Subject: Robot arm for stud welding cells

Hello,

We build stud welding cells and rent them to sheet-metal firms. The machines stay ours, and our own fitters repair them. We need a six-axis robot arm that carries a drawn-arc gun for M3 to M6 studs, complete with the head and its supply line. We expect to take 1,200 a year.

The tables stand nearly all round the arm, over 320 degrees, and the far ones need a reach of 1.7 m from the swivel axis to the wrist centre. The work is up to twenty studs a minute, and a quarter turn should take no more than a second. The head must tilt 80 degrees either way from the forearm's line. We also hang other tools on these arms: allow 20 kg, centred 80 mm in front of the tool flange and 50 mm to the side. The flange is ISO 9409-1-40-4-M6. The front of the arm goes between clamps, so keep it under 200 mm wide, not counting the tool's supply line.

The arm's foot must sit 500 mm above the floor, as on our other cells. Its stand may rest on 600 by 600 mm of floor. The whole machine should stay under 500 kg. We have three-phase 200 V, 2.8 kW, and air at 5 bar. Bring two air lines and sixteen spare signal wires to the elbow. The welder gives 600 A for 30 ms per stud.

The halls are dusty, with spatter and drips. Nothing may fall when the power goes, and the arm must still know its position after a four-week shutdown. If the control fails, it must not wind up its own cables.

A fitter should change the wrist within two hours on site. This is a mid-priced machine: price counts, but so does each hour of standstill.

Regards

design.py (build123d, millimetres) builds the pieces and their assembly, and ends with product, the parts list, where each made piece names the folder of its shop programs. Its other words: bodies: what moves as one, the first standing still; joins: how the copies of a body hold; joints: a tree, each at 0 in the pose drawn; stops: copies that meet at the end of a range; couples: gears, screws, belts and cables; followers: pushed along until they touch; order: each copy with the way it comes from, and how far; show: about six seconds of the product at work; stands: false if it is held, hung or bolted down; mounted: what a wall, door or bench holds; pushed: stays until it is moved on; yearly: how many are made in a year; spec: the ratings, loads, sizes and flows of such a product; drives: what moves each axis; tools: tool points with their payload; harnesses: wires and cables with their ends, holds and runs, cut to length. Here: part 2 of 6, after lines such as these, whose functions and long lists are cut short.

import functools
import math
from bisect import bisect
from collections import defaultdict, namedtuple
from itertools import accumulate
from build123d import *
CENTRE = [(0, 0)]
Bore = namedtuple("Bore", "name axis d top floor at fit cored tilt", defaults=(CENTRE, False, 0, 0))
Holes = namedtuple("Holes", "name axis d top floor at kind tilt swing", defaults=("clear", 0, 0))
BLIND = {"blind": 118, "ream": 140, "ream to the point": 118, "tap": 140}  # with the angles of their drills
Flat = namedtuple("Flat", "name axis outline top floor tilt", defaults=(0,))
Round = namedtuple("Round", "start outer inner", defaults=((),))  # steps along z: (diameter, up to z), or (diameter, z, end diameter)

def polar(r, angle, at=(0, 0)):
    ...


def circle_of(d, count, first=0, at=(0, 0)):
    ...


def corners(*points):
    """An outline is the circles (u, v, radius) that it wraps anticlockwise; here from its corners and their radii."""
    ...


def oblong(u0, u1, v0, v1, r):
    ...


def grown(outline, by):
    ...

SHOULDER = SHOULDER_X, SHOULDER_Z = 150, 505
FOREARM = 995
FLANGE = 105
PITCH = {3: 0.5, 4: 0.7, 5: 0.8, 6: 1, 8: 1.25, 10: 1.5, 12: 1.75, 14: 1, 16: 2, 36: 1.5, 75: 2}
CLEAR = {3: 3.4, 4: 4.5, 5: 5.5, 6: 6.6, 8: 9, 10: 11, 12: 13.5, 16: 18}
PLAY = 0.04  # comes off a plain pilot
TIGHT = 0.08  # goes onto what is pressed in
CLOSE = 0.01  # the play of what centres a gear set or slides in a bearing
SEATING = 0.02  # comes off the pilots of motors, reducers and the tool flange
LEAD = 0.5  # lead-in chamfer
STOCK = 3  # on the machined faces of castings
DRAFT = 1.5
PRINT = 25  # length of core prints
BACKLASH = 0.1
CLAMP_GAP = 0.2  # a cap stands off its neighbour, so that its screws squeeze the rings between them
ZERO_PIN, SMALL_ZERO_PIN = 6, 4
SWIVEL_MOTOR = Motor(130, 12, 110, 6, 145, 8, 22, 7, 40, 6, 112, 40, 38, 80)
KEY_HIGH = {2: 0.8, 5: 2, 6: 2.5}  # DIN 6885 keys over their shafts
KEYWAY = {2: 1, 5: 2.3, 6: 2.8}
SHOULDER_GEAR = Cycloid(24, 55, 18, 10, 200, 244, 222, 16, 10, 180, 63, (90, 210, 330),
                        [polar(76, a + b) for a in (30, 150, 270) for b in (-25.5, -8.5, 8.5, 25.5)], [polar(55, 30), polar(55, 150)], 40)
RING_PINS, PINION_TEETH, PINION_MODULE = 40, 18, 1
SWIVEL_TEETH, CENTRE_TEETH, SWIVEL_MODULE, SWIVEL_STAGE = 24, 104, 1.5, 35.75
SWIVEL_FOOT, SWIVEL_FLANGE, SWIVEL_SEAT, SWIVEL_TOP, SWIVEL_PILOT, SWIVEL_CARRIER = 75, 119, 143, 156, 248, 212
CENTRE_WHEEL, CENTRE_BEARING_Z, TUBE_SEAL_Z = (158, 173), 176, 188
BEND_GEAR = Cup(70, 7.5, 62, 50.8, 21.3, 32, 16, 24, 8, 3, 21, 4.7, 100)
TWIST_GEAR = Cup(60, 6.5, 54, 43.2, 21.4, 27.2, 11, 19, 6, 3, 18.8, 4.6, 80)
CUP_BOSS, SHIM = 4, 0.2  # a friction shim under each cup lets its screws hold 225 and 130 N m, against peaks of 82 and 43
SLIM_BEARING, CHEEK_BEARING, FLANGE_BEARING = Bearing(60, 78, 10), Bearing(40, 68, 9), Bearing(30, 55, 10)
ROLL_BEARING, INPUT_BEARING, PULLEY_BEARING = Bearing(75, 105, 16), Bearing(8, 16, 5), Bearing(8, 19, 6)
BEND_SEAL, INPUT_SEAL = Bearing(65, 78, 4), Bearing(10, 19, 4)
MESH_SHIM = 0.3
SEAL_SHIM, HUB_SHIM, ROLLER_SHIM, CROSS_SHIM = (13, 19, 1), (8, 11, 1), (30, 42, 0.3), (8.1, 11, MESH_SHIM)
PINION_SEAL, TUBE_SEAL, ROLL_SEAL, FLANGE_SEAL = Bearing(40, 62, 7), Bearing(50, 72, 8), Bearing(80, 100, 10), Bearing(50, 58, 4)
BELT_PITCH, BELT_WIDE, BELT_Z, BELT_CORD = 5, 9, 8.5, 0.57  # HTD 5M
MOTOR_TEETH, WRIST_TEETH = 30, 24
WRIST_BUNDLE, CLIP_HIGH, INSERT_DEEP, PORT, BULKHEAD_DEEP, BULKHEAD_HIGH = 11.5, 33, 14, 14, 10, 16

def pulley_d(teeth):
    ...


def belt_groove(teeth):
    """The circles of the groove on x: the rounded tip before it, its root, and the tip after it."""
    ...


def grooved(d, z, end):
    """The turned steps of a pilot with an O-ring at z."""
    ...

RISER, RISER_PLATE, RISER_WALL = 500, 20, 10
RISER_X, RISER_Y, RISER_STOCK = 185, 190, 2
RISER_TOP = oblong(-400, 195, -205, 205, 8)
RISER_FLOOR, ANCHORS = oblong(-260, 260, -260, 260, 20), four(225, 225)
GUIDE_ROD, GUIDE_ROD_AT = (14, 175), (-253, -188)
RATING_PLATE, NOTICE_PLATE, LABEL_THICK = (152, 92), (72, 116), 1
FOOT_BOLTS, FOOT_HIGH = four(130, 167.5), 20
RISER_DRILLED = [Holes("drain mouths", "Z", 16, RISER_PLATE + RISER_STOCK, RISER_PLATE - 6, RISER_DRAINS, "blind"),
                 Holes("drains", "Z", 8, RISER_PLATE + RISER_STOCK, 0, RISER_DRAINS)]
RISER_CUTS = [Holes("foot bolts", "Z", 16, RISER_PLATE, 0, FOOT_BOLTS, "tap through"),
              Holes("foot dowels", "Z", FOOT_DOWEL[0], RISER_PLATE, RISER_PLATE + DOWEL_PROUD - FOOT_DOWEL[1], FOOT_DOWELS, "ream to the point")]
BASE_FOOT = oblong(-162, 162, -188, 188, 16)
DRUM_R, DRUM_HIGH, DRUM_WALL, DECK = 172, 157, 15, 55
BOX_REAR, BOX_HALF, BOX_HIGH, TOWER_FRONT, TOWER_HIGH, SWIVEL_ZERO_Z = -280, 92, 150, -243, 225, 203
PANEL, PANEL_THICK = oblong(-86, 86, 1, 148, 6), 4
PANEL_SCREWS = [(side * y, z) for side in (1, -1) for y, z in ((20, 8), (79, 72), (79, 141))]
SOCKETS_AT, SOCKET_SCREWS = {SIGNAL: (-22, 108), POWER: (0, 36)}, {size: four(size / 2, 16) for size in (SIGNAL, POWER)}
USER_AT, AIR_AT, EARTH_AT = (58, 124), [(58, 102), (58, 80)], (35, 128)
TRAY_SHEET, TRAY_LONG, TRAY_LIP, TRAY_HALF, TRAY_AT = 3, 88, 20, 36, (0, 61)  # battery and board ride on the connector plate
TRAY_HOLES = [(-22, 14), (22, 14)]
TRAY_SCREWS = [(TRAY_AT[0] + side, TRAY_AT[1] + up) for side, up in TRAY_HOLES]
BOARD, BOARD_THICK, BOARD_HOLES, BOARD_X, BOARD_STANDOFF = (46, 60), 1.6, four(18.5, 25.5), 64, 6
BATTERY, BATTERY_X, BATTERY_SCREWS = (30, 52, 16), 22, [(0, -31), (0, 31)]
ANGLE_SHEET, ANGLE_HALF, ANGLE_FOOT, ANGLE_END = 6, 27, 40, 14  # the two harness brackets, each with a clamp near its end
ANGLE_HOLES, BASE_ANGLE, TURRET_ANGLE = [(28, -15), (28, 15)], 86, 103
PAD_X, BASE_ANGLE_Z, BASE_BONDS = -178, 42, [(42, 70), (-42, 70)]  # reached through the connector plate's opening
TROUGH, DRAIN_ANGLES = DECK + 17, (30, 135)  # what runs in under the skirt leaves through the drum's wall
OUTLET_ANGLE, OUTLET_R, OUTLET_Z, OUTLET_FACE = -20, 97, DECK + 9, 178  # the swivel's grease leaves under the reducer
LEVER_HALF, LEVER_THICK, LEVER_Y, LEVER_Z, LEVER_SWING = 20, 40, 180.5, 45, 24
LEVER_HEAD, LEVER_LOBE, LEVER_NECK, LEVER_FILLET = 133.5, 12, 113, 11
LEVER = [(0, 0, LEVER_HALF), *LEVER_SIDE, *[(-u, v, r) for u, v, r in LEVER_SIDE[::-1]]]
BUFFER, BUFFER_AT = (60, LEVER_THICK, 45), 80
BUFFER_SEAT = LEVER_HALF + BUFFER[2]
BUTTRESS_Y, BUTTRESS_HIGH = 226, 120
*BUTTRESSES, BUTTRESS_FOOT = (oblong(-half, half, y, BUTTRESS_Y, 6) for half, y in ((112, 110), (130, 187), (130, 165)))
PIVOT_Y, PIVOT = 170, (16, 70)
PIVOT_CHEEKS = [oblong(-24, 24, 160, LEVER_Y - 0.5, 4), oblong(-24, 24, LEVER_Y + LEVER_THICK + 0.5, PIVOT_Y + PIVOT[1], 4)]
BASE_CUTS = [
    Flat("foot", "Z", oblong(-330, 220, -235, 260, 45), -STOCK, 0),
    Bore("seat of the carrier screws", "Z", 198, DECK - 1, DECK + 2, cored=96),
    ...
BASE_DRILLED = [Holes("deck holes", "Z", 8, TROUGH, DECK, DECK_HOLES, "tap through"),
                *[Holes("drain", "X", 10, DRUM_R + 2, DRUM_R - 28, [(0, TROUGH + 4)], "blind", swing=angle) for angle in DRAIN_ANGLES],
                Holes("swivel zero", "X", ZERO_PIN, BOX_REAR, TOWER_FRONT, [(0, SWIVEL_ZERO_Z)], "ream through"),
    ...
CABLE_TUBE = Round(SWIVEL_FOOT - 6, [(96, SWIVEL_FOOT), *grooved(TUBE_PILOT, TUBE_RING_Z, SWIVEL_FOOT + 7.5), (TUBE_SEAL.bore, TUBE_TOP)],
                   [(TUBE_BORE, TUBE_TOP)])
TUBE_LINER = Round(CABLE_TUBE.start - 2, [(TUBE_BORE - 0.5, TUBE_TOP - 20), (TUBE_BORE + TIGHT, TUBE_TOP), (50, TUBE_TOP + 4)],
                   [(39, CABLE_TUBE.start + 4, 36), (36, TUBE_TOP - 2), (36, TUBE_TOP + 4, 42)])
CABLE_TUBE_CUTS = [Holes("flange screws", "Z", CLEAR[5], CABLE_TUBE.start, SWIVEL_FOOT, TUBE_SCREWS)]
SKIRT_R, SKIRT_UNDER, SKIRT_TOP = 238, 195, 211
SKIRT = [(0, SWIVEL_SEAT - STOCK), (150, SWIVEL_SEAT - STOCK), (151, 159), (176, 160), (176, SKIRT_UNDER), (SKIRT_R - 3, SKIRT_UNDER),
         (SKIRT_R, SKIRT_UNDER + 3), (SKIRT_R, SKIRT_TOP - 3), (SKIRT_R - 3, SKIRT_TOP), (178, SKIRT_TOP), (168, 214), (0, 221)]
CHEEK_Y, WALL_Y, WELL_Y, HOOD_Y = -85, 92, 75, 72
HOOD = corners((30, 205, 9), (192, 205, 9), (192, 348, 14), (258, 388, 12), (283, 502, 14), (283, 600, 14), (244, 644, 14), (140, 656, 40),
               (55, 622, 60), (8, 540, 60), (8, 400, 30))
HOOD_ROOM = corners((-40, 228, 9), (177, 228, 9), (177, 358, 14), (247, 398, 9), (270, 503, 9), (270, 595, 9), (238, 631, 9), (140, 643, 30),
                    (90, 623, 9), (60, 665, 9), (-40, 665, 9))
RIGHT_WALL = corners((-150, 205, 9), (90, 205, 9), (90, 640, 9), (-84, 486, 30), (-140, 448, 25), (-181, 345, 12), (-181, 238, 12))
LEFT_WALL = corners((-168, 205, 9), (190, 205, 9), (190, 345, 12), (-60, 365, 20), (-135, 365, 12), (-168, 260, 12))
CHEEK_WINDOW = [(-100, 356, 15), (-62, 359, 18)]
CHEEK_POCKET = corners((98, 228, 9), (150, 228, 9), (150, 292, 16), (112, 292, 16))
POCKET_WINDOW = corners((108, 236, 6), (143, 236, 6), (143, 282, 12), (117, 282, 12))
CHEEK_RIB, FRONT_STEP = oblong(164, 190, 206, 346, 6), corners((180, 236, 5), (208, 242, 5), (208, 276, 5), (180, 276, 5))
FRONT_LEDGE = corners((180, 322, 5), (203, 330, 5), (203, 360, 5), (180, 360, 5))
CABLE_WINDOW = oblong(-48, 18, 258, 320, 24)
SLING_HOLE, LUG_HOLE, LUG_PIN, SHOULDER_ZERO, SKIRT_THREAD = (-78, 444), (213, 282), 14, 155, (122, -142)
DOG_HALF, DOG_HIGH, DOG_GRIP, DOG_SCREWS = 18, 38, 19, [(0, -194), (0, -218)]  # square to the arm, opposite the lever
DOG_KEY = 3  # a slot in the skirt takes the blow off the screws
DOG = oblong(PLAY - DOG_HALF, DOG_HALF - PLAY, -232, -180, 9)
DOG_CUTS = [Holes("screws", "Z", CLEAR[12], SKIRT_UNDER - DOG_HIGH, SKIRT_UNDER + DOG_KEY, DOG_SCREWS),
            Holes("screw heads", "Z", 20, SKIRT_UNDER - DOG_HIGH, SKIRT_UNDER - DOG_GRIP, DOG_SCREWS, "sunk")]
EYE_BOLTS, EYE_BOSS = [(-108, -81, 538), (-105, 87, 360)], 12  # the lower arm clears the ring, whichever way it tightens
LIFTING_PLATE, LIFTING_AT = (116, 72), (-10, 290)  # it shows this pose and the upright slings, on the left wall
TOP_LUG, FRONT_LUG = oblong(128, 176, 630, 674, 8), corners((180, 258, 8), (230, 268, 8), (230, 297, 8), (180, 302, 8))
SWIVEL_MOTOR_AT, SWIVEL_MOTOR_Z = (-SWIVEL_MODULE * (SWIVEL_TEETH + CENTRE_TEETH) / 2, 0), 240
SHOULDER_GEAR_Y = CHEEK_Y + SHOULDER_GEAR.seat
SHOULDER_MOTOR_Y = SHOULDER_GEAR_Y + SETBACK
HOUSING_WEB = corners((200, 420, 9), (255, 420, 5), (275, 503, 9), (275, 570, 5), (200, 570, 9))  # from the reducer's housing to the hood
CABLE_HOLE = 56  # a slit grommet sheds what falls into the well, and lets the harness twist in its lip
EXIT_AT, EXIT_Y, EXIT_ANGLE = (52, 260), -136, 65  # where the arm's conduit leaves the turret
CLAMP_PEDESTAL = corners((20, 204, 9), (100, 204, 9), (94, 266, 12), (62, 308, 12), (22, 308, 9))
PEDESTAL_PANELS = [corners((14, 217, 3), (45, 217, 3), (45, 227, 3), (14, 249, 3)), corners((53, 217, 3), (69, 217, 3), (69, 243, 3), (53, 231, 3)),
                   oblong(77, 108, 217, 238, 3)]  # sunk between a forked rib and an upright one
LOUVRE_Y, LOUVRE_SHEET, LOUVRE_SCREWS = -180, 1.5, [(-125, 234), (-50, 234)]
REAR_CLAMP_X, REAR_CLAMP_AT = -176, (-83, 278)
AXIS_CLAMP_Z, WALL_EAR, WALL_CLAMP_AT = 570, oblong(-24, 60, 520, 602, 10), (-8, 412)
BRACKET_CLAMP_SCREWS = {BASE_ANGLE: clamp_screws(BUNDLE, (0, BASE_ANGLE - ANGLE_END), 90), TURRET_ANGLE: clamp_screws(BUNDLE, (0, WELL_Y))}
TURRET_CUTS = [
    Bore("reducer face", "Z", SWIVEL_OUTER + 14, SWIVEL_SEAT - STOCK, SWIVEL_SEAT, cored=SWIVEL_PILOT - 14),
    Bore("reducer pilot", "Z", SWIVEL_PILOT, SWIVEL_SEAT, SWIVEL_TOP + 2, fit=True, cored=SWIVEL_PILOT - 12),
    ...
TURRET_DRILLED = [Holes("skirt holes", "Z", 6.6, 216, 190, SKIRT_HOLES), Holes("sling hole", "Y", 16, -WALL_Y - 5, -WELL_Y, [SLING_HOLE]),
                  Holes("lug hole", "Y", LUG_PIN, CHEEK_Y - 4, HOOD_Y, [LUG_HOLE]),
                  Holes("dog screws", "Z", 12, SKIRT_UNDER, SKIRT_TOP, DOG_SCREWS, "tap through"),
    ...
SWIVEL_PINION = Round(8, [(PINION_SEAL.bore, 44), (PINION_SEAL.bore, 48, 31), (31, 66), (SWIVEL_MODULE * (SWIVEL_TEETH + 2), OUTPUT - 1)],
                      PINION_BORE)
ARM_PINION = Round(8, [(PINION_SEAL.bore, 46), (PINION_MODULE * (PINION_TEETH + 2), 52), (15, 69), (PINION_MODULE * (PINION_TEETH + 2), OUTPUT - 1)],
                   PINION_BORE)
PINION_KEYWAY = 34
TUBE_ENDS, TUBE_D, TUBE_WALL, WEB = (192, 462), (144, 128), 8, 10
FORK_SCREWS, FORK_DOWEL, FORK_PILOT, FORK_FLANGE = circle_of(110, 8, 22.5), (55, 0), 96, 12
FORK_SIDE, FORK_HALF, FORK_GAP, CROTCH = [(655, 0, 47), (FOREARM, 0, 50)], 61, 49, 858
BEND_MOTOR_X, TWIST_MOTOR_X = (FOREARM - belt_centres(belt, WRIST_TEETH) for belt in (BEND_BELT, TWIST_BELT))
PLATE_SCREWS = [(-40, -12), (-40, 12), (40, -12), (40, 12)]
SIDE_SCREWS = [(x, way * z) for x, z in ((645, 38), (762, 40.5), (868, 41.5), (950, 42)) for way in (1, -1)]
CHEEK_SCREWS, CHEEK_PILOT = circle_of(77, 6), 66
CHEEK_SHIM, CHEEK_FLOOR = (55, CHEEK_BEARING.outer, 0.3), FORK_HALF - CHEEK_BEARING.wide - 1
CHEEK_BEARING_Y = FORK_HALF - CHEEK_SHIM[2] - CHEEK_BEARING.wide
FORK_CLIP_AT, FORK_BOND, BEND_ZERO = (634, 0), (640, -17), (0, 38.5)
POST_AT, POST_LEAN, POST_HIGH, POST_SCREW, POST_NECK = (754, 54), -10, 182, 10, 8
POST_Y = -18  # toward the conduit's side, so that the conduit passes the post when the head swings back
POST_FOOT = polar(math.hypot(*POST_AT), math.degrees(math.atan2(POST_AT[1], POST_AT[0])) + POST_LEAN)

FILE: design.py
FORK_CUTS = [
    *[cut for way, motor in ((1, BEND_MOTOR_X), (-1, TWIST_MOTOR_X)) for cut in (
        Flat("cover face", "Y", grown(FORK_SIDE, 30), way * (FORK_HALF + STOCK), way * FORK_HALF),
        Holes("cover screws", "Y", 4, way * FORK_HALF, way * (FORK_HALF - 7), SIDE_SCREWS, "tap"),
        Holes("motor plate screws", "Y", 4, way * FORK_HALF, way * (FORK_HALF - 9), [(motor + x, z) for x, z in PLATE_SCREWS], "tap"),
        Holes("cheek screws", "Y", 4, way * FORK_HALF, way * FORK_GAP, [(FOREARM + x, z) for x, z in CHEEK_SCREWS], "tap through"),
        *[Flat("screw pocket", "Y", oblong(TUBE_ENDS[1] + FORK_FLANGE, 575, *sorted((side * low, side * high)), 4.2), way * top, way * floor)
          for side in (1, -1) for low, high, top, floor in ((11.5, 30.5, 63, 45), (41.5, 68, 49, 15))])],
    Bore("bend trunnion seat", "Y", CHEEK_PILOT, FORK_HALF, FORK_GAP - 1, [(FOREARM, 0)], True, 54),
    Bore("cheek bearing seat", "Y", CHEEK_BEARING.sliding_seat, -FORK_HALF, -CHEEK_FLOOR, [(FOREARM, 0)], True, 54),
    Bore("way for the twist trunnion", "Y", 63, -CHEEK_FLOOR, -FORK_GAP + 1, [(FOREARM, 0)], cored=54),
    Holes("cable clip screw", "Y", CLEAR[4], FORK_HALF, FORK_HALF - 11, [FORK_CLIP_AT]),
    Holes("earth screw", "Y", 5, FORK_HALF, FORK_HALF - 11, [FORK_BOND], "tap through"),
    Holes("bend zero", "Y", SMALL_ZERO_PIN, -FORK_HALF, -FORK_GAP, [(FOREARM, BEND_ZERO[1])], "ream through"),
    Bore("flange face", "X", 148, TUBE_ENDS[1] - STOCK, TUBE_ENDS[1], cored=66),
    Bore("centring ring seat", "X", FORK_PILOT, TUBE_ENDS[1], TUBE_ENDS[1] + 5, fit=True, cored=66),
    Holes("flange screws", "X", CLEAR[6], TUBE_ENDS[1], TUBE_ENDS[1] + FORK_FLANGE, FORK_SCREWS),
    Holes("dowel", "X", 6, TUBE_ENDS[1], TUBE_ENDS[1] + 9, [FORK_DOWEL], "ream"),
    Flat("post seat", "Z", oblong(POST_FOOT[0] - 18, POST_FOOT[0] + 18, POST_Y - 18, 11, 7), POST_FOOT[1] + 4, POST_FOOT[1], POST_LEAN),
    Holes("post thread", "Z", POST_SCREW, POST_FOOT[1], POST_FOOT[1] - 15, [(POST_FOOT[0], POST_Y)], "tap through", POST_LEAN)]
CENTRING_RING = Round(TUBE_ENDS[1] - 6, [(FORK_PILOT - PLAY, TUBE_ENDS[1]), (FORK_PILOT - PLAY, TUBE_ENDS[1] + 0.5, FORK_PILOT + TIGHT),
                                         (FORK_PILOT + TIGHT, TUBE_ENDS[1] + 5)], [(86, TUBE_ENDS[1] + 5)])
CIRCLIP_Z, POST_THREAD, POST_NUT = 122, (POST_HIGH - 7, POST_HIGH + 9), 5  # the ring is turned into line, and the nut locks it
POST = Round(-13, [(POST_SCREW, -3), (POST_NECK, 0), (20, 5), (14, 30), (12 - PLAY, CIRCLIP_Z), (11.5, CIRCLIP_Z + 1.1), (12 - PLAY, CIRCLIP_Z + 3),
                   (10.5, POST_THREAD[0] - 3), (POST_NECK, POST_THREAD[0]), (POST_SCREW, POST_THREAD[1])])
POST_CUTS = [Flat("spanner flat", "X", oblong(-18, 18, -3, 8, 5), 10 * side, 8.5 * side) for side in (1, -1)]
POST_SLEEVE = Round(30, [(16, 44), (22, CIRCLIP_Z - 0.3)], [(12, CIRCLIP_Z - 0.3)])
GUIDE_BORE = 42
GUIDE_RING = Round(-8, [(64, 8)], [(48, -4, GUIDE_BORE), (GUIDE_BORE, 4), (GUIDE_BORE, 8, 48)])
GUIDE_SLEEVE = Round(-35, [(GUIDE_BORE - 0.4, -5), (GUIDE_BORE + 2 * TIGHT, 4), (GUIDE_BORE + 2 * TIGHT, 8, 45), (45, 40), (52, 62)],
                     [(39, -20, 36), (36, 40), (36, 62, 48)])
GUIDE_FLAT = 31
GUIDE_RING_CUTS = [Flat("post seat", "X", oblong(-16, 16, -16, 16, 7), 33, GUIDE_FLAT),
                   Holes("post thread", "X", POST_SCREW, GUIDE_FLAT, 20, CENTRE, "tap through")]

# ---------------------------------------------------------------- wrist
WRIST_R, WRIST_HALF, WRIST_FRONT = 44, 47, 50
BEND_SPLINE_Y, TWIST_SPLINE_X, BEND_BEARING_Y = 22, 47, WRIST_HALF - BEND_SEAL.wide - SLIM_BEARING.wide
BEND_CUP_Y = BEND_SPLINE_Y + BEND_GEAR.wide + BEND_GEAR.deep
TWIST_CUP_X = TWIST_SPLINE_X + TWIST_GEAR.wide + TWIST_GEAR.deep
BEND_SPLINE_SCREWS, TWIST_SPLINE_SCREWS = circle_of(BEND_GEAR.circle, 12, 15), circle_of(TWIST_GEAR.circle, 12, 15)
TRUNNION_SCREWS, TRUNNION_SEAT, TRUNNION_END = circle_of(53, 6, 30), 35, FORK_HALF + 6
CARTRIDGE_SCREWS, CARTRIDGE_SEAT, CARTRIDGE_D = circle_of(37, 2, 90), 38, 27
CARTRIDGE_FLANGE, CARTRIDGE_FLOOR = 44, CARTRIDGE_SEAT - MESH_SHIM
NOSE_DOWEL, TWIST_ZERO_ANGLE = (0, 34), 15  # the dowel clocks the nose; the zero holes lie midway between two of the cap's screws
TRUNNION_PILOT, TRUNNION_RING_Y, SUPPORT_D, SUPPORT_Y = 42, 29, 54, 15
BEND_OUTLET, TWIST_OUTLET_X = (-23, 0), 63  # grease goes in at the mitre gears, and leaves behind each strain wave gear
WRIST_CUTS = [
    Bore("left face", "Y", 112, WRIST_HALF + STOCK, WRIST_HALF, cored=56),
    Bore("bend bearing seat", "Y", SLIM_BEARING.seat, WRIST_HALF, BEND_BEARING_Y, fit=True, cored=58),
    Bore("bend spline seat", "Y", BEND_GEAR.outer, BEND_BEARING_Y, BEND_SPLINE_Y, fit=True, cored=40),
    Bore("shaft support seat", "Y", SUPPORT_D, BEND_SPLINE_Y, SUPPORT_Y, fit=True, cored=40),
    Holes("bend spline screws", "Y", 3, BEND_SPLINE_Y, BEND_SPLINE_Y - 7.5, BEND_SPLINE_SCREWS, "tap"),
    Bore("right face", "Y", 112, -WRIST_HALF - STOCK, -WRIST_HALF, cored=30),
    Bore("trunnion recess", "Y", 64, -WRIST_HALF, -TRUNNION_SEAT, cored=30),
    Bore("trunnion pilot", "Y", TRUNNION_PILOT, -TRUNNION_SEAT, -16, fit=True, cored=32),
    Holes("trunnion screws", "Y", 4, -TRUNNION_SEAT, -TRUNNION_SEAT + 9, TRUNNION_SCREWS, "tap"),
    Holes("bend zero", "Y", SMALL_ZERO_PIN, -WRIST_HALF, -WRIST_HALF + 6, [BEND_ZERO], "ream"),
    Bore("front face", "X", 104, WRIST_FRONT + STOCK, WRIST_FRONT),
    Bore("twist spline seat", "X", TWIST_GEAR.outer, WRIST_FRONT, TWIST_SPLINE_X, fit=True),
    Bore("cartridge recess", "X", CARTRIDGE_FLANGE + 1, TWIST_SPLINE_X, CARTRIDGE_FLOOR),
    Bore("cartridge seat", "X", CARTRIDGE_D, CARTRIDGE_FLOOR, 12, fit=True),
    Holes("twist spline screws", "X", 3, TWIST_SPLINE_X, TWIST_SPLINE_X - 9, TWIST_SPLINE_SCREWS, "tap"),
    Holes("cartridge screws", "X", 3, CARTRIDGE_FLOOR, CARTRIDGE_SEAT - 7, CARTRIDGE_SCREWS, "tap"),
    Holes("nose dowel", "X", 3, WRIST_FRONT, WRIST_FRONT - 7, [NOSE_DOWEL], "ream"),
    Bore("grease inlet seat", "X", 14, -WRIST_R - 2, -WRIST_R + 1),
    Holes("grease way", "X", 5, -WRIST_R + 1, -20, CENTRE),
    Holes("grease inlet", "X", 6, -WRIST_R + 1, -WRIST_R + 10, CENTRE, "tap")]
# Each belt's shaft leaves the grease through a lip seal, and has a bearing on either side of it.
PULLEY_BEARING_Y, SUPPORT_BEARING_Y, MITRE_BACK = FORK_HALF - 2, BEND_SPLINE_Y - HUB_SHIM[2] - INPUT_BEARING.wide, 23
TWIST_BEARINGS, PULLEY_HUB_Y = (MITRE_BACK, 36), PULLEY_BEARING_Y + PULLEY_BEARING.wide
SEAL_SHIM_Y, CROSS_BEARING_Y = PULLEY_BEARING_Y - SEAL_SHIM[2], MITRE_BACK + MESH_SHIM
INPUT_SEAL_Y, CROSS_FLOOR = SEAL_SHIM_Y - INPUT_SEAL.wide, CROSS_BEARING_Y + PULLEY_BEARING.wide
SHAFT_SUPPORT = Round(SUPPORT_Y, [(SUPPORT_D + TIGHT, BEND_SPLINE_Y - 1)], [(INPUT_BEARING.sliding_seat, BEND_SPLINE_Y - 1)])
SHAFT_SUPPORT_CUTS = [Holes("grease ways", "Z", 10, SUPPORT_Y, BEND_SPLINE_Y - 1, circle_of(33, 6))]
BEND_TRUNNION = Round(BEND_BEARING_Y, [(SLIM_BEARING.sliding_journal, BEND_BEARING_Y + SLIM_BEARING.wide), (BEND_SEAL.bore, FORK_GAP),
                                       (CHEEK_PILOT - SEATING, FORK_HALF), (86, TRUNNION_END)],
                      [(53, BEND_CUP_Y + SHIM), (PULLEY_BEARING.sliding_seat, PULLEY_HUB_Y), (16, TRUNNION_END)])
BEND_TRUNNION_CUTS = [Holes("flange screws", "Z", CLEAR[4], FORK_HALF, TRUNNION_END, CHEEK_SCREWS),
                      Holes("cup screws", "Z", 3, BEND_CUP_Y + SHIM, BEND_CUP_Y + 7, circle_of(BEND_GEAR.boss_circle, BEND_GEAR.boss_screws), "tap"),
                      Holes("grease outlet", "Z", 6, BEND_CUP_Y + SHIM, TRUNNION_END, [BEND_OUTLET], "tap through")]
# A bush in the trunnion's bore centres the bend gear's cup by its pilot bore, and backs the lip seal
CENTRING_BUSH = Round(BEND_CUP_Y - 3, [(BEND_GEAR.bore - CLOSE, BEND_CUP_Y + SHIM), (PULLEY_BEARING.outer, INPUT_SEAL_Y)], [(13, INPUT_SEAL_Y)])
TWIST_TRUNNION = Round(MITRE_BACK, [*grooved(TRUNNION_PILOT, TRUNNION_RING_Y, TRUNNION_SEAT), (62, TRUNNION_SEAT + 5),
                                    (45, CHEEK_BEARING_Y), (CHEEK_BEARING.journal, FORK_HALF + 1), (30, TRUNNION_END)],
                       [(PULLEY_BEARING.sliding_seat, CROSS_FLOOR), (16, INPUT_SEAL_Y),
                        (PULLEY_BEARING.bonded_seat, TRUNNION_END)])
TWIST_TRUNNION_CUTS = [Holes("flange screws", "Z", CLEAR[4], TRUNNION_SEAT, TRUNNION_SEAT + 5, TRUNNION_SCREWS)]
RETAINER = 86, 61, 3
CARTRIDGE_END = TWIST_BEARINGS[1] + INPUT_BEARING.wide
CARTRIDGE = Round(MITRE_BACK, [(CARTRIDGE_D - CLOSE, CARTRIDGE_SEAT), (CARTRIDGE_FLANGE, CARTRIDGE_END)],
                  [(INPUT_BEARING.sliding_seat, MITRE_BACK + INPUT_BEARING.wide), (13, TWIST_BEARINGS[1]), (INPUT_BEARING.sliding_seat, CARTRIDGE_END)])
CARTRIDGE_CUTS = [Holes("screws", "Z", CLEAR[3], CARTRIDGE_END, CARTRIDGE_SEAT, CARTRIDGE_SCREWS),
                  Holes("grease ways", "Z", 2.5, CARTRIDGE_END, MITRE_BACK, circle_of(21.5, 4, 45))]
PULLEY_FLOOR = FORK_HALF + 15.5
WRIST_PULLEY = Round(PULLEY_HUB_Y, [(12, FORK_HALF + BELT_Z - 1), (pulley_d(WRIST_TEETH), FORK_HALF + BELT_Z + BELT_WIDE + 0.3), (42, FORK_HALF + 20)],
                     [(8, PULLEY_FLOOR), (14, FORK_HALF + 20)])
BEND_CAM_Y, TWIST_HUB_X = BEND_SPLINE_Y + BEND_GEAR.wide, TWIST_SPLINE_X + TWIST_GEAR.wide
MITRE_TEETH, MITRE_MODULE, MITRE_FACE, MITRE_TOE, MITRE_PIN, MITRE_SPIRAL = 16, 1.5, 5, 9.5, 18.5, 35
SLIDING, SEATED = 7.99, 8.008  # 8 g6 and 8 m5
PULLEY_END = [(INPUT_SEAL.bore, PULLEY_BEARING_Y), (SEATED, PULLEY_HUB_Y), (SLIDING, PULLEY_FLOOR - 0.2)]
BEND_SHAFT = Round(SUPPORT_BEARING_Y + 0.2, [(SLIDING, BEND_CAM_Y + BEND_GEAR.hub_high), *PULLEY_END])
CROSS_SHAFT = Round(MITRE_TOE, [(SLIDING, MITRE_BACK), (SEATED, CROSS_FLOOR + MESH_SHIM), *PULLEY_END])
TWIST_SHAFT = Round(MITRE_TOE, [(SEATED, CARTRIDGE_END), (10, TWIST_SPLINE_X - TWIST_GEAR.hub_high), (SLIDING, TWIST_HUB_X - 0.2)])
KEY, PULLEY_KEY, BEND_KEY, TWIST_KEY = (2, 6), FORK_HALF + 11, 29, 48


def shaft_end(end, way, key):
    """The keyseat and the end thread of an 8 mm shaft."""
    return [Flat("keyseat", "X", [(0, key - 2, 1), (0, key + 2, 1)], 4, 4 + KEY_HIGH[2] - KEY[0]),
            Holes("end screw", "Z", 3, end, end + way * 8, CENTRE, "tap")]


PIN_HOLE = Holes("gear pin", "X", 3, 4, -4, [(0, MITRE_PIN)], "ream")
BEND_SHAFT_CUTS = shaft_end(BEND_SHAFT.start, 1, BEND_KEY) + shaft_end(PULLEY_FLOOR - 0.2, -1, PULLEY_KEY)
CROSS_SHAFT_CUTS = [PIN_HOLE, *shaft_end(PULLEY_FLOOR - 0.2, -1, PULLEY_KEY)]
TWIST_SHAFT_CUTS = [PIN_HOLE, *shaft_end(TWIST_HUB_X - 0.2, -1, TWIST_KEY)]
NOSE_END, NOSE_SCREW_X, CAP_END, CAP_SCREWS = 80, 69, 96, circle_of(65, 12)
ROLLERS_X = NOSE_END - 2  # the crossed roller bearing stands out of its cap, and centres it in the nose
ROLLERS_END = ROLLERS_X + FLANGE_BEARING.wide
NOSE = Round(WRIST_FRONT + CLAMP_GAP, [(76, 58), (72, NOSE_END - 6), (75, NOSE_END)],
             [(TWIST_GEAR.outer, TWIST_HUB_X), (45, ROLLERS_X), (FLANGE_BEARING.sliding_seat, NOSE_END)])
NOSE_CUTS = [Holes("spline screw heads", "Z", 6, NOSE_END, NOSE_SCREW_X, TWIST_SPLINE_SCREWS, "sunk"),
             Holes("spline screws", "Z", CLEAR[3], NOSE_SCREW_X, TWIST_HUB_X, TWIST_SPLINE_SCREWS),
             Holes("cap screws", "Z", 3, NOSE_END, NOSE_END - 9, CAP_SCREWS, "tap")]
NOSE_DRILLED = [Holes("grease outlet", "X", 6, 36, 22, [(0, TWIST_OUTLET_X)], "tap through"),
                Holes("twist zero", "X", SMALL_ZERO_PIN, 38, 34, [(0, 54)], "ream to the point", swing=TWIST_ZERO_ANGLE),
                Holes("dowel", "Z", 3, NOSE.start, WRIST_FRONT + 5, [NOSE_DOWEL], "ream")]
BEARING_CAP = Round(NOSE_END + CLAMP_GAP, [(72, CAP_END)],
                    [(FLANGE_BEARING.sliding_seat, ROLLERS_END), (51, CAP_END - FLANGE_SEAL.wide), (FLANGE_SEAL.outer, CAP_END)])
BEARING_CAP_CUTS = [Holes("screws", "Z", CLEAR[3], CAP_END, NOSE_END, CAP_SCREWS)]
TWIST_CUP_SCREWS = circle_of(TWIST_GEAR.boss_circle, TWIST_GEAR.boss_screws)
CLAMP_DISC = Round(TWIST_CUP_X - 3, [(TWIST_GEAR.bore - CLOSE, TWIST_CUP_X + SHIM), (27, TWIST_CUP_X + 1), (37, ROLLERS_X),
                                     (10 - CLOSE, ROLLERS_X + 3)])
CLAMP_DISC_CUTS = [Holes("screws", "Z", CLEAR[3], ROLLERS_X, TWIST_CUP_X + SHIM, TWIST_CUP_SCREWS)]
TOOL_SCREWS, TOOL_DOWEL = circle_of(40, 4, 45), (0, 20)  # ISO 9409-1-40-4-M6
# The shim under the flange's shoulder is picked to suit the inner ring's width, so that the ring is nipped by 0.02.
TOOL_FLANGE = Round(ROLLERS_X + SHIM, [(FLANGE_BEARING.sliding_journal, ROLLERS_END + ROLLER_SHIM[2]), (37, 89.5), (50 - SEATING, FLANGE)],
                    [(10, ROLLERS_X + 5), (0, FLANGE - 6), (25, FLANGE)])
TOOL_FLANGE_CUTS = [Holes("cup screws", "Z", 3, TOOL_FLANGE.start, ROLLERS_X + 7, TWIST_CUP_SCREWS, "tap"),
                    Holes("tool screws", "Z", 6, FLANGE, FLANGE - 9, TOOL_SCREWS, "tap"),
                    Holes("dowel", "Z", 6, FLANGE, FLANGE - 7, [TOOL_DOWEL], "ream")]
TWIST_ZERO = Holes("twist zero", "X", SMALL_ZERO_PIN, 25, 21, [(0, CAP_END + 3.5)], "ream to the point", swing=TWIST_ZERO_ANGLE)

# ---------------------------------------------------------------- stud welding head
HEAD_PLATE, HEAD_PLATE_X = oblong(-32, 32, -105, 86, 6), (FLANGE - 3, FLANGE + 12)
SLIDE_SCREWS = [(y, z) for y in (-22, 22) for z in (-85, 76)]
HEAD_PLATE_CUTS = [Bore("flange recess", "X", 50, HEAD_PLATE_X[0], FLANGE, fit=True),
                   Holes("dowel", "X", 6, FLANGE, HEAD_PLATE_X[1], [TOOL_DOWEL], "ream"),
                   Holes("flange screws", "X", CLEAR[6], FLANGE, HEAD_PLATE_X[1], TOOL_SCREWS),
                   Holes("slide screws", "X", CLEAR[5], *HEAD_PLATE_X, SLIDE_SCREWS),
                   Holes("flange screw heads", "X", 11, HEAD_PLATE_X[1], FLANGE + 5, TOOL_SCREWS, "sunk")]
SLIDE_Z, CARRIAGE_Z, CARRIAGE_X, STROKE, SLIDE_RODS = (-105, 193), (-57, 100), (128, 151), 40, [(139, -13), (139, 13)]
VALVE_X, VALVE_SCREWS, VALVE_TOP, VALVE_PORTS = 94, [(-16, 121), (16, 121)], 151, {"blue": (102, -14), "red": (102, 14)}
GUN_X, GUN_D, GUN_TOP, GUN_SHOULDER, TIP_Z, BLOCK_FRONT = 186, 38, 190, -128, -244, 216
CUFF_AT, CUFF_FLOOR = (4, 5), 154
GUN_BLOCK = corners((CARRIAGE_X[1], -90, 2), (BLOCK_FRONT, -90, 4), (BLOCK_FRONT, 32, 4), (163, 32, 4), (CARRIAGE_X[1], 8, 4))
GUN_BLOCK_HALF, BLOCK_SCREWS = 30, [(y, z) for y in (-24, 24) for z in (-48, -2)]
LOCK_SCREW_Z = -68
JAW_TOP, JAW_SLIT, JAW_SCREWS = -57, 3, [(24.5, -82), (24.5, -68)]  # a jaw on the far side squeezes the gun
GUN_BLOCK_CUTS = [Holes("carriage screws", "X", CLEAR[5], BLOCK_FRONT, CARRIAGE_X[1], BLOCK_SCREWS),
                  Holes("jaw screws", "X", CLEAR[5], BLOCK_FRONT, GUN_X, JAW_SCREWS),
                  Holes("jaw threads", "X", 5, GUN_X, GUN_X - 18, JAW_SCREWS, "tap"),
                  Bore("gun seat", "Z", GUN_D, -90, -15, [(GUN_X, 0)], True),
                  Bore("gun way", "Z", GUN_D + 1, 32, -16, [(GUN_X, 0)]),
                  Flat("slot over the jaw", "Y", [(GUN_X, JAW_TOP, 3), (BLOCK_FRONT + 4, JAW_TOP, 3)], GUN_BLOCK_HALF, 0),
                  Flat("slit", "Y", [(GUN_X, -93, JAW_SLIT / 2), (GUN_X, JAW_TOP, JAW_SLIT / 2)], GUN_BLOCK_HALF, GUN_D / 2 - 1)]
LOCK_THREAD = Holes("lock screw", "Y", 6, -GUN_BLOCK_HALF, 1 - GUN_D / 2, [(GUN_X, LOCK_SCREW_Z)], "tap through")
# The foot seats on the gun's plastic body alone. The live chuck runs clear in an insulating bush, and is free to plunge
CHUCK_D, CHUCK_STEP, PLUNGE, FOOT_BORE = 12, -186, 7, 16
FOOT_LEDGE = CHUCK_STEP - PLUNGE - 2
GUN_FOOT = Round(TIP_Z, [(22, -209), (22, -189, 50), (50, -107)], [(FOOT_BORE, FOOT_LEDGE), (35, GUN_SHOULDER), (GUN_D, -107)])
FOOT_BUSH = Round(FOOT_LEDGE - 15, [(FOOT_BORE + TIGHT, FOOT_LEDGE), (25, CHUCK_STEP - PLUNGE)], [(CHUCK_D + 0.5, CHUCK_STEP - PLUNGE)])
FOOT_SCREW_Z = -117
GUN_FOOT_CUTS = [Flat("chuck window", "X", oblong(-40, 40, -192, -142, 9), 26, 2),
                 Holes("gas vents", "X", 8, 11, 6, [(0, -216), (0, -232)]),
                 Holes("set screw", "X", 6, 25, 18, [(0, FOOT_SCREW_Z)], "tap through")]


# ================================================================ lofted bodies
def section(x, y0, y1, z0, z1, n, mid, slope):
    """The outline across X at x: y0 to y1 wide at the parting mid, z0 to z1 high; both halves lean in by slope, the draft.
    n, above and below the parting: 2 an ellipse, 3 full, 6 nearly square."""
    y, half, edges = (y0 + y1) / 2, (y1 - y0) / 2, []
    for high, power in zip((z1 - mid, z0 - mid), n):
        lean = min(slope * abs(high), 0.6 * half)
        turns = [k * math.pi / 400 for k in range(401)]
        rise = [abs(math.sin(t)) ** (2 / power) if 0 < k < 400 else 0 for k, t in enumerate(turns)]
        fine = [Vector(x, y + (half - lean * r) * math.copysign(abs(math.cos(t)) ** (2 / power), math.cos(t)), mid + high * r)
                for t, r in zip(turns, rise)]
        run = [0, *accumulate((b - a).length for a, b in zip(fine, fine[1:]))]
        spots = [(bisect(run, s := run[-1] * k / 12) - 1, s) for k in range(1, 12)]
        points = [fine[0], *(fine[i] + (fine[i + 1] - fine[i]) * ((s - run[i]) / (run[i + 1] - run[i])) for i, s in spots), fine[-1]]
        ways = [Vector(0, -lean, way * high).normalized() * (run[-1] / 12) for way in (1, -1)]
        edges.append(Edge.make_spline(points, ways, parameters=list(range(13)), scale=False))
    return Wire(edges)


def rounded(row, way):
    """Rows that close an end as a hub about z, which narrows at its tip, for draft."""
    x, _, half, z0, z1, n, mid = row
    out = []
    for f in (0.12, 0.2, 0.3, 0.4, 0.5, 0.6, 0.7, 0.8, 0.87, 0.93, 0.97, 0.99, 1):
        fz = 1 - (1 - f) ** 4 * 1.3
        out.append((x + way * half * (1 - math.sqrt(1 - f * f)), -half * f, half * f, mid + (z0 - mid) * fz, mid + (z1 - mid) * fz, n, mid))
    return out[::way]


def even(rows):
    """Rows at even steps, on curves that pass through the given ones and never overshoot them: a loft through uneven sections bulges."""
    flat = [(*r[:5], *(r[5] if isinstance(r[5], tuple) else (r[5], r[5])), r[6]) for r in rows]
    steps = [math.hypot(b[0] - a[0], max(abs(v - u) for u, v in zip(a[1:5], b[1:5]))) for a, b in zip(flat, flat[1:])]
    rates = [[(v - u) / h for u, v in zip(a, b)] for a, b, h in zip(flat, flat[1:], steps)]
    slopes = [rates[0], *([2 * p * q / (p + q) if p * q > 0 else 0 for p, q in zip(a, b)] for a, b in zip(rates, rates[1:])), rates[-1]]
    out, count = [], min(max(round(sum(steps) / 15), 20), 40)
    for i in range(count):
        s, k = i * sum(steps) / (count - 1), 0
        while k < len(steps) - 1 and s > steps[k]:
            s, k = s - steps[k], k + 1
        t, h = s / steps[k], steps[k]
        r = [(1 + 2 * t) * (1 - t) ** 2 * a + t * (1 - t) ** 2 * h * p + t * t * (3 - 2 * t) * b + t * t * (t - 1) * h * q
             for a, b, p, q in zip(flat[k], flat[k + 1], slopes[k], slopes[k + 1])]
        out.append((*r[:5], (r[5], r[6]), r[7]))
    return out


def body(rows, at, hubs=False, draft=DRAFT):
    """A smooth solid along the X of that plane, through rows (x, y0, y1, z0, z1, n, mid); it ends square, or in two hubs."""
    rows = even([*rounded(rows[0], 1), *rows[1:-1], *rounded(rows[-1], -1)] if hubs else rows)
    near = [(rows[max(k - 1, 0)], rows[min(k + 1, len(rows) - 1)]) for k in range(len(rows))]
    steep = [min(math.hypot(1, max(abs(b[1] - a[1]), abs(b[2] - a[2])) / (b[0] - a[0])), 4) for a, b in near]
    return Solid.make_loft([at * section(*r, math.tan(math.radians(draft)) * s) for r, s in zip(rows, steep)])


# ================================================================ features
WAY = {"X": Vector(1, 0, 0), "Y": Vector(0, 1, 0), "Z": Vector(0, 0, 1)}
CUT = Mode.SUBTRACT


def across(axis, level):
    return {"X": Plane.YZ.offset(level), "Y": Plane.XZ.offset(-level), "Z": Plane.XY.offset(level)}[axis]


def facing(way, level=0, at=(0, 0)):
    """The place at that level of an axis, with its own z along "+X", "-Y" and so on."""
    plane = across(way[1], level)
    return Location(Plane(plane.from_local_coords(at), x_dir=plane.x_dir, z_dir=WAY[way[1]] * (1 if way[0] == "+" else -1)))


def tangents(outline):
    """For each circle of an outline: where the outline meets it, the middle of its arc, and where it leaves."""
    pairs = zip(outline, outline[1:] + outline[:1])
    normals = [math.degrees(math.atan2(b[1] - a[1], b[0] - a[0]) - math.acos((a[2] - b[2]) / math.dist(a[:2], b[:2]))) for a, b in pairs]
    arcs = []
    for (u, v, r), come, go in zip(outline, normals[-1:] + normals[:-1], normals):
        turn = (go - come) % 360 if r > 0 else -((come - go) % 360)
        arcs.append([polar(r, come + turn * part, (u, v)) for part in (0, 0.5, 1)])
    return arcs


def sketch_of(plane, outline):
    with BuildSketch(plane) as sketch:
        if len(outline) == 1:
            with Locations(outline[0][:2]):
                Circle(outline[0][2])
        else:
            arcs = tangents(outline)
            with BuildLine():
                for arc, following in zip(arcs, arcs[1:] + arcs[:1]):
                    ThreePointArc(*arc)
                    Line(arc[2], following[0])
            make_face()
    return sketch.sketch


def slab(axis, outline, start, end, draft=0, edge=0, mode=Mode.ADD, tilt=0):
    """An outline drawn from start to end; it narrows by the draft, and its far edge is rounded."""
    with BuildPart() as piece:
        first = sketch_of(across(axis, start), outline)
        if draft:
            loft([first, sketch_of(across(axis, end), grown(outline, -abs(end - start) * math.tan(math.radians(draft))))], ruled=True)
        else:
            extrude(first, end - start, dir=WAY[axis])
        if edge:
            fillet(piece.faces().sort_by(Axis((0, 0, 0), WAY[axis] * (end - start)))[-1].edges(), edge)
    return add(piece.part, rotation=(0, tilt, 0), mode=mode)


def parted(outline, right, left, draft=DRAFT, edge=0, mode=Mode.ADD, tilt=0):
    """A side outline drawn both ways from the parting y = 0, with draft."""
    for end in (right, left):
        slab("Y", outline, 0, end, draft, edge, mode, tilt)


def rod(axis, d, start, end, at=CENTRE, mode=Mode.ADD):
    with BuildSketch(across(axis, start)) as sketch:
        with Locations(*at):
            Circle(d / 2)
    extrude(sketch.sketch, end - start, dir=WAY[axis], mode=mode)


def hexagon(flats, start, end, mode=Mode.ADD):
    with BuildSketch(Plane.XY.offset(start)) as sketch:
        RegularPolygon(flats / 2, 6, major_radius=False)
    extrude(sketch.sketch, end - start, mode=mode)


def block(x0, x1, y0, y1, z0, z1, mode=Mode.ADD):
    add(Solid.make_box(x1 - x0, y1 - y0, z1 - z0, Plane((x0, y0, z0))), mode=mode)


def spun(profile, axis="Z", at=CENTRE, mode=Mode.ADD, tilt=0, swing=0):
    """A profile of (radius, level) revolved about an axis."""
    with BuildPart() as piece:
        with BuildSketch(Plane.XZ):
            with BuildLine():
                Polyline(*profile, close=True)
            make_face()
        revolve(axis=Axis.Z)
    return add([Rot(0, tilt, swing) * facing("+" + axis, 0, place) * piece.part for place in at], mode=mode)


def contour(start, steps, outward):
    """The (radius, z) line of a row of turned steps, with a lead-in on each edge that stands out."""
    line, z = [], start
    for d, to, *end in steps:
        line += [point for point in ((d / 2, z), ((end[0] if end else d) / 2, to)) if point not in line[-1:]]
        z = to
    out = []
    for k, (r, z) in enumerate(line):
        before = line[k - 1] if k else (r - outward * 3, z)
        after = line[k + 1] if k + 1 < len(line) else (r - outward * 3, z)
        side, way = (before, 1) if before[1] == z else (after, -1)
        drop = (r - side[0]) * outward if side[1] == z else 0
        lead = LEAD if drop > 1.6 and r > 6 else 0.3
        out += [(r - outward * lead, z), (r, z + way * lead)][::way] if r and drop > 0.4 else [(r, z)]
    return out


def turned(piece):
    inner = piece.inner or [(0, piece.outer[-1][1])]
    spun(contour(piece.start, piece.outer, 1) + contour(piece.start, inner, -1)[::-1])


def drilled(cut):
    """The drill's diameter and the depth of its shoulder for a hole."""
    deep = abs(cut.floor - cut.top)
    if cut.kind.startswith("tap"):
        return round(cut.d - PITCH[cut.d] + 0.01, 1), deep + 3 * PITCH[cut.d]
    return (cut.d - 0.2, deep + (cut.kind == "ream")) if cut.kind.startswith("ream") else (cut.d, deep)


def cutter(cut):
    """The solids that a cut takes away."""
    if isinstance(cut, Flat):
        return slab(cut.axis, cut.outline, cut.top, cut.floor, mode=Mode.PRIVATE, tilt=cut.tilt).solids()
    r, deep, way = cut.d / 2, abs(cut.floor - cut.top), math.copysign(1, cut.floor - cut.top)
    wall = [(r, 0), (r, deep), (0, deep)]
    if isinstance(cut, Bore) and cut.fit:
        wall = [(r + LEAD, 0), (r, LEAD)] + wall[1:]
    elif isinstance(cut, Holes) and cut.kind in BLIND:
        d, shoulder = drilled(cut)
        point = d / 2 / math.tan(math.radians(BLIND[cut.kind] / 2))
        wall = dict.fromkeys(wall[:2] + [(d / 2, deep), (d / 2, shoulder), (0, shoulder + point)])
    profile = [(0, cut.top)] + [(r, cut.top + way * z) for r, z in wall]
    return spun(profile, cut.axis, cut.at, Mode.PRIVATE, cut.tilt, getattr(cut, "swing", 0)).solids()


def machine(cuts):
    if cuts:
        add([solid for cut in cuts for solid in cutter(cut)], mode=CUT)


def teeth(count, module, start, end, mode=Mode.ADD):
    """A spur gear of 20 degrees, with a tooth on x."""
    pitch = count * module / 2
    base, root, tip = pitch * math.cos(math.radians(20)), pitch - 1.25 * module, pitch + module
    involute = lambda r: math.tan(math.acos(base / r)) - math.acos(base / r)
    half = lambda r: math.degrees((math.pi * module / 2 - BACKLASH) / (2 * pitch) + involute(pitch) - involute(max(r, base)))
    foot = max(root, base)
    with BuildLine() as tooth:
        for way in (-1, 1):
            ThreePointArc(*[polar(r, way * half(r)) for r in (foot, pitch, tip)])
            if foot > root:
                Line(polar(root, way * half(foot)), polar(foot, way * half(foot)))
        Line(polar(tip, -half(tip)), polar(tip, half(tip)))
        Line(polar(root, half(foot)), polar(root, 360 / count - half(foot)))
    with BuildSketch(Plane.XY.offset(start)) as sketch:
        with BuildLine():
            add([edge.rotate(Axis.Z, 360 * k / count) for k in range(count) for edge in tooth.edges()])
        make_face()
    with BuildSketch(Plane.XY.offset(start)) as blank:
        Circle(tip + 1)
    extrude(blank.sketch - sketch.sketch if mode == CUT else sketch.sketch, end - start, dir=WAY["Z"], mode=mode)


def keyway(bore, key, start, end):
    block(0, bore / 2 + KEYWAY[key], -key / 2, key / 2, start, end, CUT)


def groove_arcs(count, offset=0):
    """The three arcs of the groove on x, or of a line that far from it."""
    return tangents(grown(belt_groove(count) + [(0, 0, pulley_d(count) / 2 - 0.01)], offset))[:3]

def belt_grooves(count, start, end):
    before, root, after = groove_arcs(count)
    with BuildSketch() as groove:
        with BuildLine():
            for arc in (before, root, after):
                ThreePointArc(*arc)
            Line(before[2], root[0])
            Line(root[2], after[0])
            Polyline(after[2], (pulley_d(count), 0), before[0])
        make_face()
    with BuildSketch(Plane.XY.offset(start)) as sketch:
        with PolarLocations(0, count):
            add(groove.sketch)
    extrude(sketch.sketch, end - start, dir=WAY["Z"], mode=CUT)


def cast_and_machined(form, cores, cuts):
    with BuildPart() as piece:
        add(form)
        if cores:
            add(cores, mode=CUT)
        machine(cuts)
    return piece.part


def turned_and_machined(steps, cuts=()):
    with BuildPart() as piece:
        turned(steps)
        machine(cuts)
    return piece.part


# ================================================================ riser
def make_riser_floor():
    with BuildPart() as plate:
        slab("Z", RISER_FLOOR, 0, RISER_PLATE)
        rod("Z", 22, 0, RISER_PLATE, ANCHORS, CUT)
        rod("Z", 280, 0, RISER_PLATE, mode=CUT)
    return plate.part


def riser_wall(half):
    with BuildPart() as wall:
        block(-half, half, RISER_PLATE, RISER - RISER_PLATE, 0, RISER_WALL)
    return wall.part


def make_riser_side():
    return riser_wall(RISER_X)


def make_riser_end():
    return riser_wall(RISER_Y - RISER_WALL)


def make_riser_top():
    with BuildPart() as plate:
        slab("Z", RISER_TOP, 0, RISER_PLATE)
        machine(RISER_DRILLED + RISER_CUTS)
    return plate.part


def make_guide_rod():
    with BuildPart() as bar:
        rod("Z", GUIDE_ROD[0], 0, GUIDE_ROD[1])
    return bar.part


def label(wide, high):
    with BuildPart() as plate:
        slab("Z", oblong(-wide / 2, wide / 2, -high / 2, high / 2, 3), 0, LABEL_THICK)
    return plate.part


def make_rating_plate():
    return label(*RATING_PLATE)


def make_notice_plate():
    return label(*NOTICE_PLATE)


# ================================================================ base
def leaning(aside, along):
    """The place (x, z) that lies so far beside and along the stop lever at the end of its swing."""
    return polar(aside, -LEVER_SWING, polar(along, 90 - LEVER_SWING, (0, LEVER_Z)))


@functools.cache
def base_form():
    with BuildPart() as buttresses:
        for outline in BUTTRESSES:
            slab("Z", outline, -STOCK, BUTTRESS_HIGH, DRAFT)
        slab("Z", BUTTRESS_FOOT, -STOCK, FOOT_HIGH + 2, DRAFT)
        ledge = BUFFER_AT - BUFFER[0] / 2 - 1
        side = [(LEVER_HALF + 6, FOOT_HIGH + 2), leaning(37, ledge), leaning(BUFFER_SEAT, ledge), leaning(BUFFER_SEAT, LEVER_HEAD)]
        with BuildSketch(across("Y", 100)):
            Polygon(*side, *[(-x, z) for x, z in side[::-1]], align=None)
        extrude(amount=140, dir=WAY["Y"], mode=CUT)
    with BuildPart() as outlet_boss:
        slab("Z", oblong(160, OUTLET_FACE + 1.8, -15, 15, 5), -STOCK, OUTLET_Z + 13, DRAFT, 3)
    with BuildPart() as form:
        slab("Z", BASE_FOOT, -STOCK, FOOT_HIGH + 2, 3, 4)
        slab("Z", [(0, 0, DRUM_R + 2)], -STOCK, DRUM_HIGH, DRAFT, 3)
        slab("Z", oblong(BOX_REAR - 20, -120, -BOX_HALF, BOX_HALF, 12), -STOCK, BOX_HIGH, DRAFT, 5)  # connector box
        slab("Z", oblong(BOX_REAR - 14, TOWER_FRONT, -76, 76, 9), BOX_HIGH - 10, TOWER_HIGH, DRAFT, 5)  # guard behind the skirt
        slab("Z", oblong(150, 186, -22, 22, 10), -STOCK, DRUM_HIGH - 4, DRAFT, 4)  # front rib
        add(buttresses.part)
        for cheek in PIVOT_CHEEKS:
            slab("Z", cheek, -STOCK, LEVER_Z + 22, DRAFT, 2)
        add(outlet_boss.part, rotation=(0, 0, OUTLET_ANGLE))
        inside, seat, rim = DRUM_R - DRUM_WALL, SWIVEL_FOOT + STOCK, SWIVEL_CARRIER / 2
        spun([(0, seat), (rim - 4, seat), (rim - 3, seat + 6), (rim + 11, seat + 6), (rim + 16, TROUGH), (inside - 9, TROUGH), (inside - 3, TROUGH + 6),
              (inside, DRUM_HIGH + 1), (0, DRUM_HIGH + 1)], mode=CUT)
    return form.part


@functools.cache
def base_cores():
    with BuildPart() as core:
        slab("Z", [(0, 0, DRUM_R - DRUM_WALL)], -STOCK, DECK, 3, 8)
        slab("Z", oblong(-250, -100, -66, 66, 10), -STOCK, DECK - 1, 2, 6)  # cable way under the deck
        slab("Z", oblong(BOX_REAR + 14, -DRUM_R - 2, -78, 78, 12), 12, BOX_HIGH - 11, DRAFT, 6)
        slab("X", oblong(-70, 70, 14, 137, 8), BOX_REAR - 10, BOX_REAR + 30)
        slab("X", oblong(-54, 54, DECK + 1, 86, 6), -DRUM_R, PAD_X, 8, mode=CUT)  # pad for the harness bracket and the earth screws
        rod("Z", 100, DECK - 1, SWIVEL_FOOT + STOCK)
        slab("Z", [(0, 0, 50)], SWIVEL_FOOT + STOCK, SWIVEL_FOOT + PRINT, 5)
        slab("Z", [(0, 0, DRUM_R - DRUM_WALL - 5)], -STOCK, -STOCK - PRINT, 5)
        with BuildSketch(Plane.XY.offset(-STOCK)):
            with Locations((BOX_REAR, 0)):
                Rectangle(50, 220, align=(Align.MAX, Align.CENTER))
        with BuildSketch(Plane.XY.offset(TOWER_HIGH + 8)):
            with Locations((BOX_REAR, 0)):
                Rectangle(40, 200, align=(Align.MAX, Align.CENTER))
        loft()
    return core.part


def make_base():
    return cast_and_machined(base_form(), base_cores(), BASE_DRILLED + BASE_CUTS)


def make_connector_plate():
    with BuildPart() as plate:
        slab("Z", PANEL, 0, PANEL_THICK)
        for size, (y, z) in SOCKETS_AT.items():
            slab("Z", oblong(y - size / 2 + 9, y + size / 2 - 9, z - 17.5, z + 17.5, 3), 0, PANEL_THICK, mode=CUT)
            rod("Z", 4, 0, PANEL_THICK, [(y + u, z + v) for u, v in SOCKET_SCREWS[size]], CUT)
        rod("Z", CLEAR[5], 0, PANEL_THICK, PANEL_SCREWS, CUT)
        rod("Z", PORT + 0.2, 0, PANEL_THICK, [USER_AT, *AIR_AT], CUT)
        rod("Z", CLEAR[3], 0, PANEL_THICK, TRAY_SCREWS, CUT)
        rod("Z", 4, 0, PANEL_THICK, [EARTH_AT], CUT)
    return plate.part


def angle_section(sheet, foot, high):
    """An angle bent at one thickness' radius, with its outer corner at the origin of the x, z plane."""
    with BuildSketch(Plane.XZ) as sketch:
        Polygon((0, 0), (foot, 0), (foot, sheet), (sheet, sheet), (sheet, high), (0, high), align=None)
        fillet(sketch.vertices().sort_by_distance((sheet, sheet, 0))[0], sheet)
        fillet(sketch.vertices().sort_by_distance((0, 0, 0))[0], 2 * sheet)
    return sketch.sketch


def clamp_bracket(high):
    with BuildPart() as bracket:
        extrude(angle_section(ANGLE_SHEET, ANGLE_FOOT, high), ANGLE_HALF, both=True)
        rod("Z", CLEAR[6], 0, ANGLE_SHEET, ANGLE_HOLES, CUT)
        rod("X", 6, 0, ANGLE_SHEET, BRACKET_CLAMP_SCREWS[high], CUT)
    return bracket.part


def make_base_bracket():
    return clamp_bracket(BASE_ANGLE)


def make_battery_tray():
    with BuildPart() as tray:
        extrude(angle_section(TRAY_SHEET, TRAY_LONG, TRAY_LIP), TRAY_HALF, both=True)
        rod("Z", 3, 0, TRAY_SHEET, [(BOARD_X + x, y) for x, y in BOARD_HOLES] + [(BATTERY_X + x, y) for x, y in BATTERY_SCREWS], CUT)
        rod("X", 3, 0, TRAY_SHEET, TRAY_HOLES, CUT)
    return tray.part


def make_battery_board():
    with BuildPart() as board:
        slab("Z", oblong(-BOARD[0] / 2, BOARD[0] / 2, -BOARD[1] / 2, BOARD[1] / 2, 2), 0, BOARD_THICK)
        rod("Z", 3.2, 0, BOARD_THICK, BOARD_HOLES, CUT)
    return board.part


def make_stop_lever():
    with BuildPart() as lever:
        slab("Z", LEVER, 0, LEVER_THICK)
        rod("Z", PIVOT[0], 0, LEVER_THICK, mode=CUT)
    return lever.part


def make_cable_tube():
    return turned_and_machined(CABLE_TUBE, CABLE_TUBE_CUTS)


def make_tube_liner():
    return turned_and_machined(TUBE_LINER)


# ================================================================ turret
def eye_boss(x, z):
    return oblong(x - 17, x + 17, z - 32, z + 4.5, 6)


@functools.cache
def turret_form():
    with BuildPart() as form:
        spun(SKIRT)
        parted(HOOD, CHEEK_Y - 4, HOOD_Y, edge=5)
        slab("Y", RIGHT_WALL, 0, -WALL_Y, DRAFT, 5)
        slab("Y", LEFT_WALL, 0, WALL_Y, DRAFT, 5)
        slab("Y", oblong(-132, -84, 420, EYE_BOLTS[0][2] + 4, 8), 0, -WALL_Y + 1, DRAFT, 3)  # eye bolt post
        slab("Y", WALL_EAR, 0, -WALL_Y + 1, DRAFT, 3)
        for x, y, z in EYE_BOLTS:
            slab("Y", eye_boss(x, z), 0, y + math.copysign(EYE_BOSS, y), DRAFT)
        slab("Y", [(*SLING_HOLE, 24)], -WALL_Y + 2, -WALL_Y - 5, 20)
        parted(TOP_LUG, CHEEK_Y + 2, 30, edge=4)
        parted(FRONT_LUG, CHEEK_Y + 20, HOOD_Y - 2, edge=4)
        parted(FRONT_STEP, CHEEK_Y + 24, HOOD_Y - 8, edge=3)
        parted(FRONT_LEDGE, CHEEK_Y + 3, HOOD_Y - 7, edge=3)
        slab("Y", CHEEK_RIB, CHEEK_Y + 4, CHEEK_Y - 10, 5, 3)
        slab("Y", CLAMP_PEDESTAL, -WELL_Y - 4, EXIT_Y - STOCK, 2, 3)
        for panel in PEDESTAL_PANELS:
            slab("Y", panel, EXIT_Y - STOCK, EXIT_Y + 5, 8, mode=CUT)
        for x, z in LOUVRE_SCREWS:
            slab("Y", [(x, z, 13)], -WELL_Y - 4, LOUVRE_Y - 1, 2)
        slab("Y", CHEEK_POCKET, CHEEK_Y - 5, CHEEK_Y + 6, 10, 3, CUT)
    return form.part


@functools.cache
def turret_cores():
    with BuildPart() as well:
        parted(corners((-215, 226, 9), (20, 226, 9), (20, 660, 9), (-215, 660, 9)), -WELL_Y, WELL_Y, edge=5)
        parted(HOOD_ROOM, -WELL_Y, WELL_Y, edge=5)
        slab("Y", corners((-30, 372, 9), (200, 372, 9), (245, 399, 9), (268, 503, 9), (268, 594, 9), (237, 629, 9), (140, 641, 30), (89, 621, 9),
                          (58, 662, 9), (-30, 662, 9)), 0, HOOD_Y + PRINT, DRAFT)
        face = SHOULDER_MOTOR_Y + STOCK
        spun([(0, -WELL_Y - 1), (130, -WELL_Y - 1), (116, -40), (112, face), (0, face)], "Y", [SHOULDER], CUT)  # reducer housing
        slab("Y", HOUSING_WEB, -WELL_Y - 1, SHOULDER_MOTOR_Y - 4, mode=CUT)
        x, y, z = EYE_BOLTS[0]
        slab("Y", grown(eye_boss(x, z), -2.5), -WELL_Y - 1, y + EYE_BOSS, DRAFT, mode=CUT)
        slab("Z", oblong(-163, 86, -68, 68, 20), 215, SWIVEL_MOTOR_Z, 3, mode=CUT)  # motor pad
        slab("Z", oblong(-160, -32, -65, 65, 22), SWIVEL_MOTOR_Z, SWIVEL_MOTOR_Z + STOCK, 3, mode=CUT)
    with BuildPart() as core:
        add(well.part)
        block(-200, REAR_CLAMP_X, -WALL_Y - 12, -WELL_Y + 8, 227, 375)  # face for the rear clamp
        slab("Y", CHEEK_WINDOW, -WELL_Y + 5, -WALL_Y - 12, DRAFT)
        slab("Y", CABLE_WINDOW, -WELL_Y + 5, -WALL_Y - 12, DRAFT)
        slab("Y", POCKET_WINDOW, -WELL_Y + 5, CHEEK_Y + 5, DRAFT)
        floor, pilot = SHOULDER_MOTOR_Y - 26, SHOULDER_GEAR_Y - SHOULDER_GEAR.start
        spun([(0, face + 17), (24, face + 17), (24, floor), (92, floor), (93, floor - 5), (98, floor - 9), (98, pilot), (96, pilot - 2),
              (94, -WALL_Y - PRINT), (0, -WALL_Y - PRINT)], "Y", [SHOULDER])
        low, boss, room, hole = SWIVEL_SEAT - STOCK, CENTRE_BEARING_Z - STOCK, SWIVEL_PILOT / 2 - STOCK, CABLE_HOLE / 2
        spun([(0, low - PRINT - 4), (room, low - PRINT), (room, 190), (room - 6, 196), (54, 196), (48, 190), (47, boss), (hole, boss), (hole, 260),
              (0, 260)])  # gear room
        spun([(152, 150), (166, 152), (166, 189), (162, 194), (156, 194), (152, 189)])  # pocket under the skirt
        rod("Z", 48, 185, 260, [SWIVEL_MOTOR_AT])
    return core.part


def make_turret():
    return cast_and_machined(turret_form(), turret_cores(), TURRET_DRILLED + TURRET_CUTS)


def make_stop_dog():
    with BuildPart() as dog:
        slab("Z", DOG, SKIRT_UNDER - DOG_HIGH, SKIRT_UNDER + DOG_KEY)
        machine(DOG_CUTS)
    return dog.part


def make_lifting_plate():
    return label(*LIFTING_PLATE)


def pinion(steps, count, module):
    with BuildPart() as gear:
        turned(steps)
        teeth(count, module, steps.outer[-2][1], steps.outer[-1][1], CUT)
        keyway(SWIVEL_MOTOR.shaft, SWIVEL_MOTOR.key, steps.start, PINION_KEYWAY)
    return gear.part


def make_swivel_pinion():
    return pinion(SWIVEL_PINION, SWIVEL_TEETH, SWIVEL_MODULE)


def make_arm_pinion():
    return pinion(ARM_PINION, PINION_TEETH, PINION_MODULE)
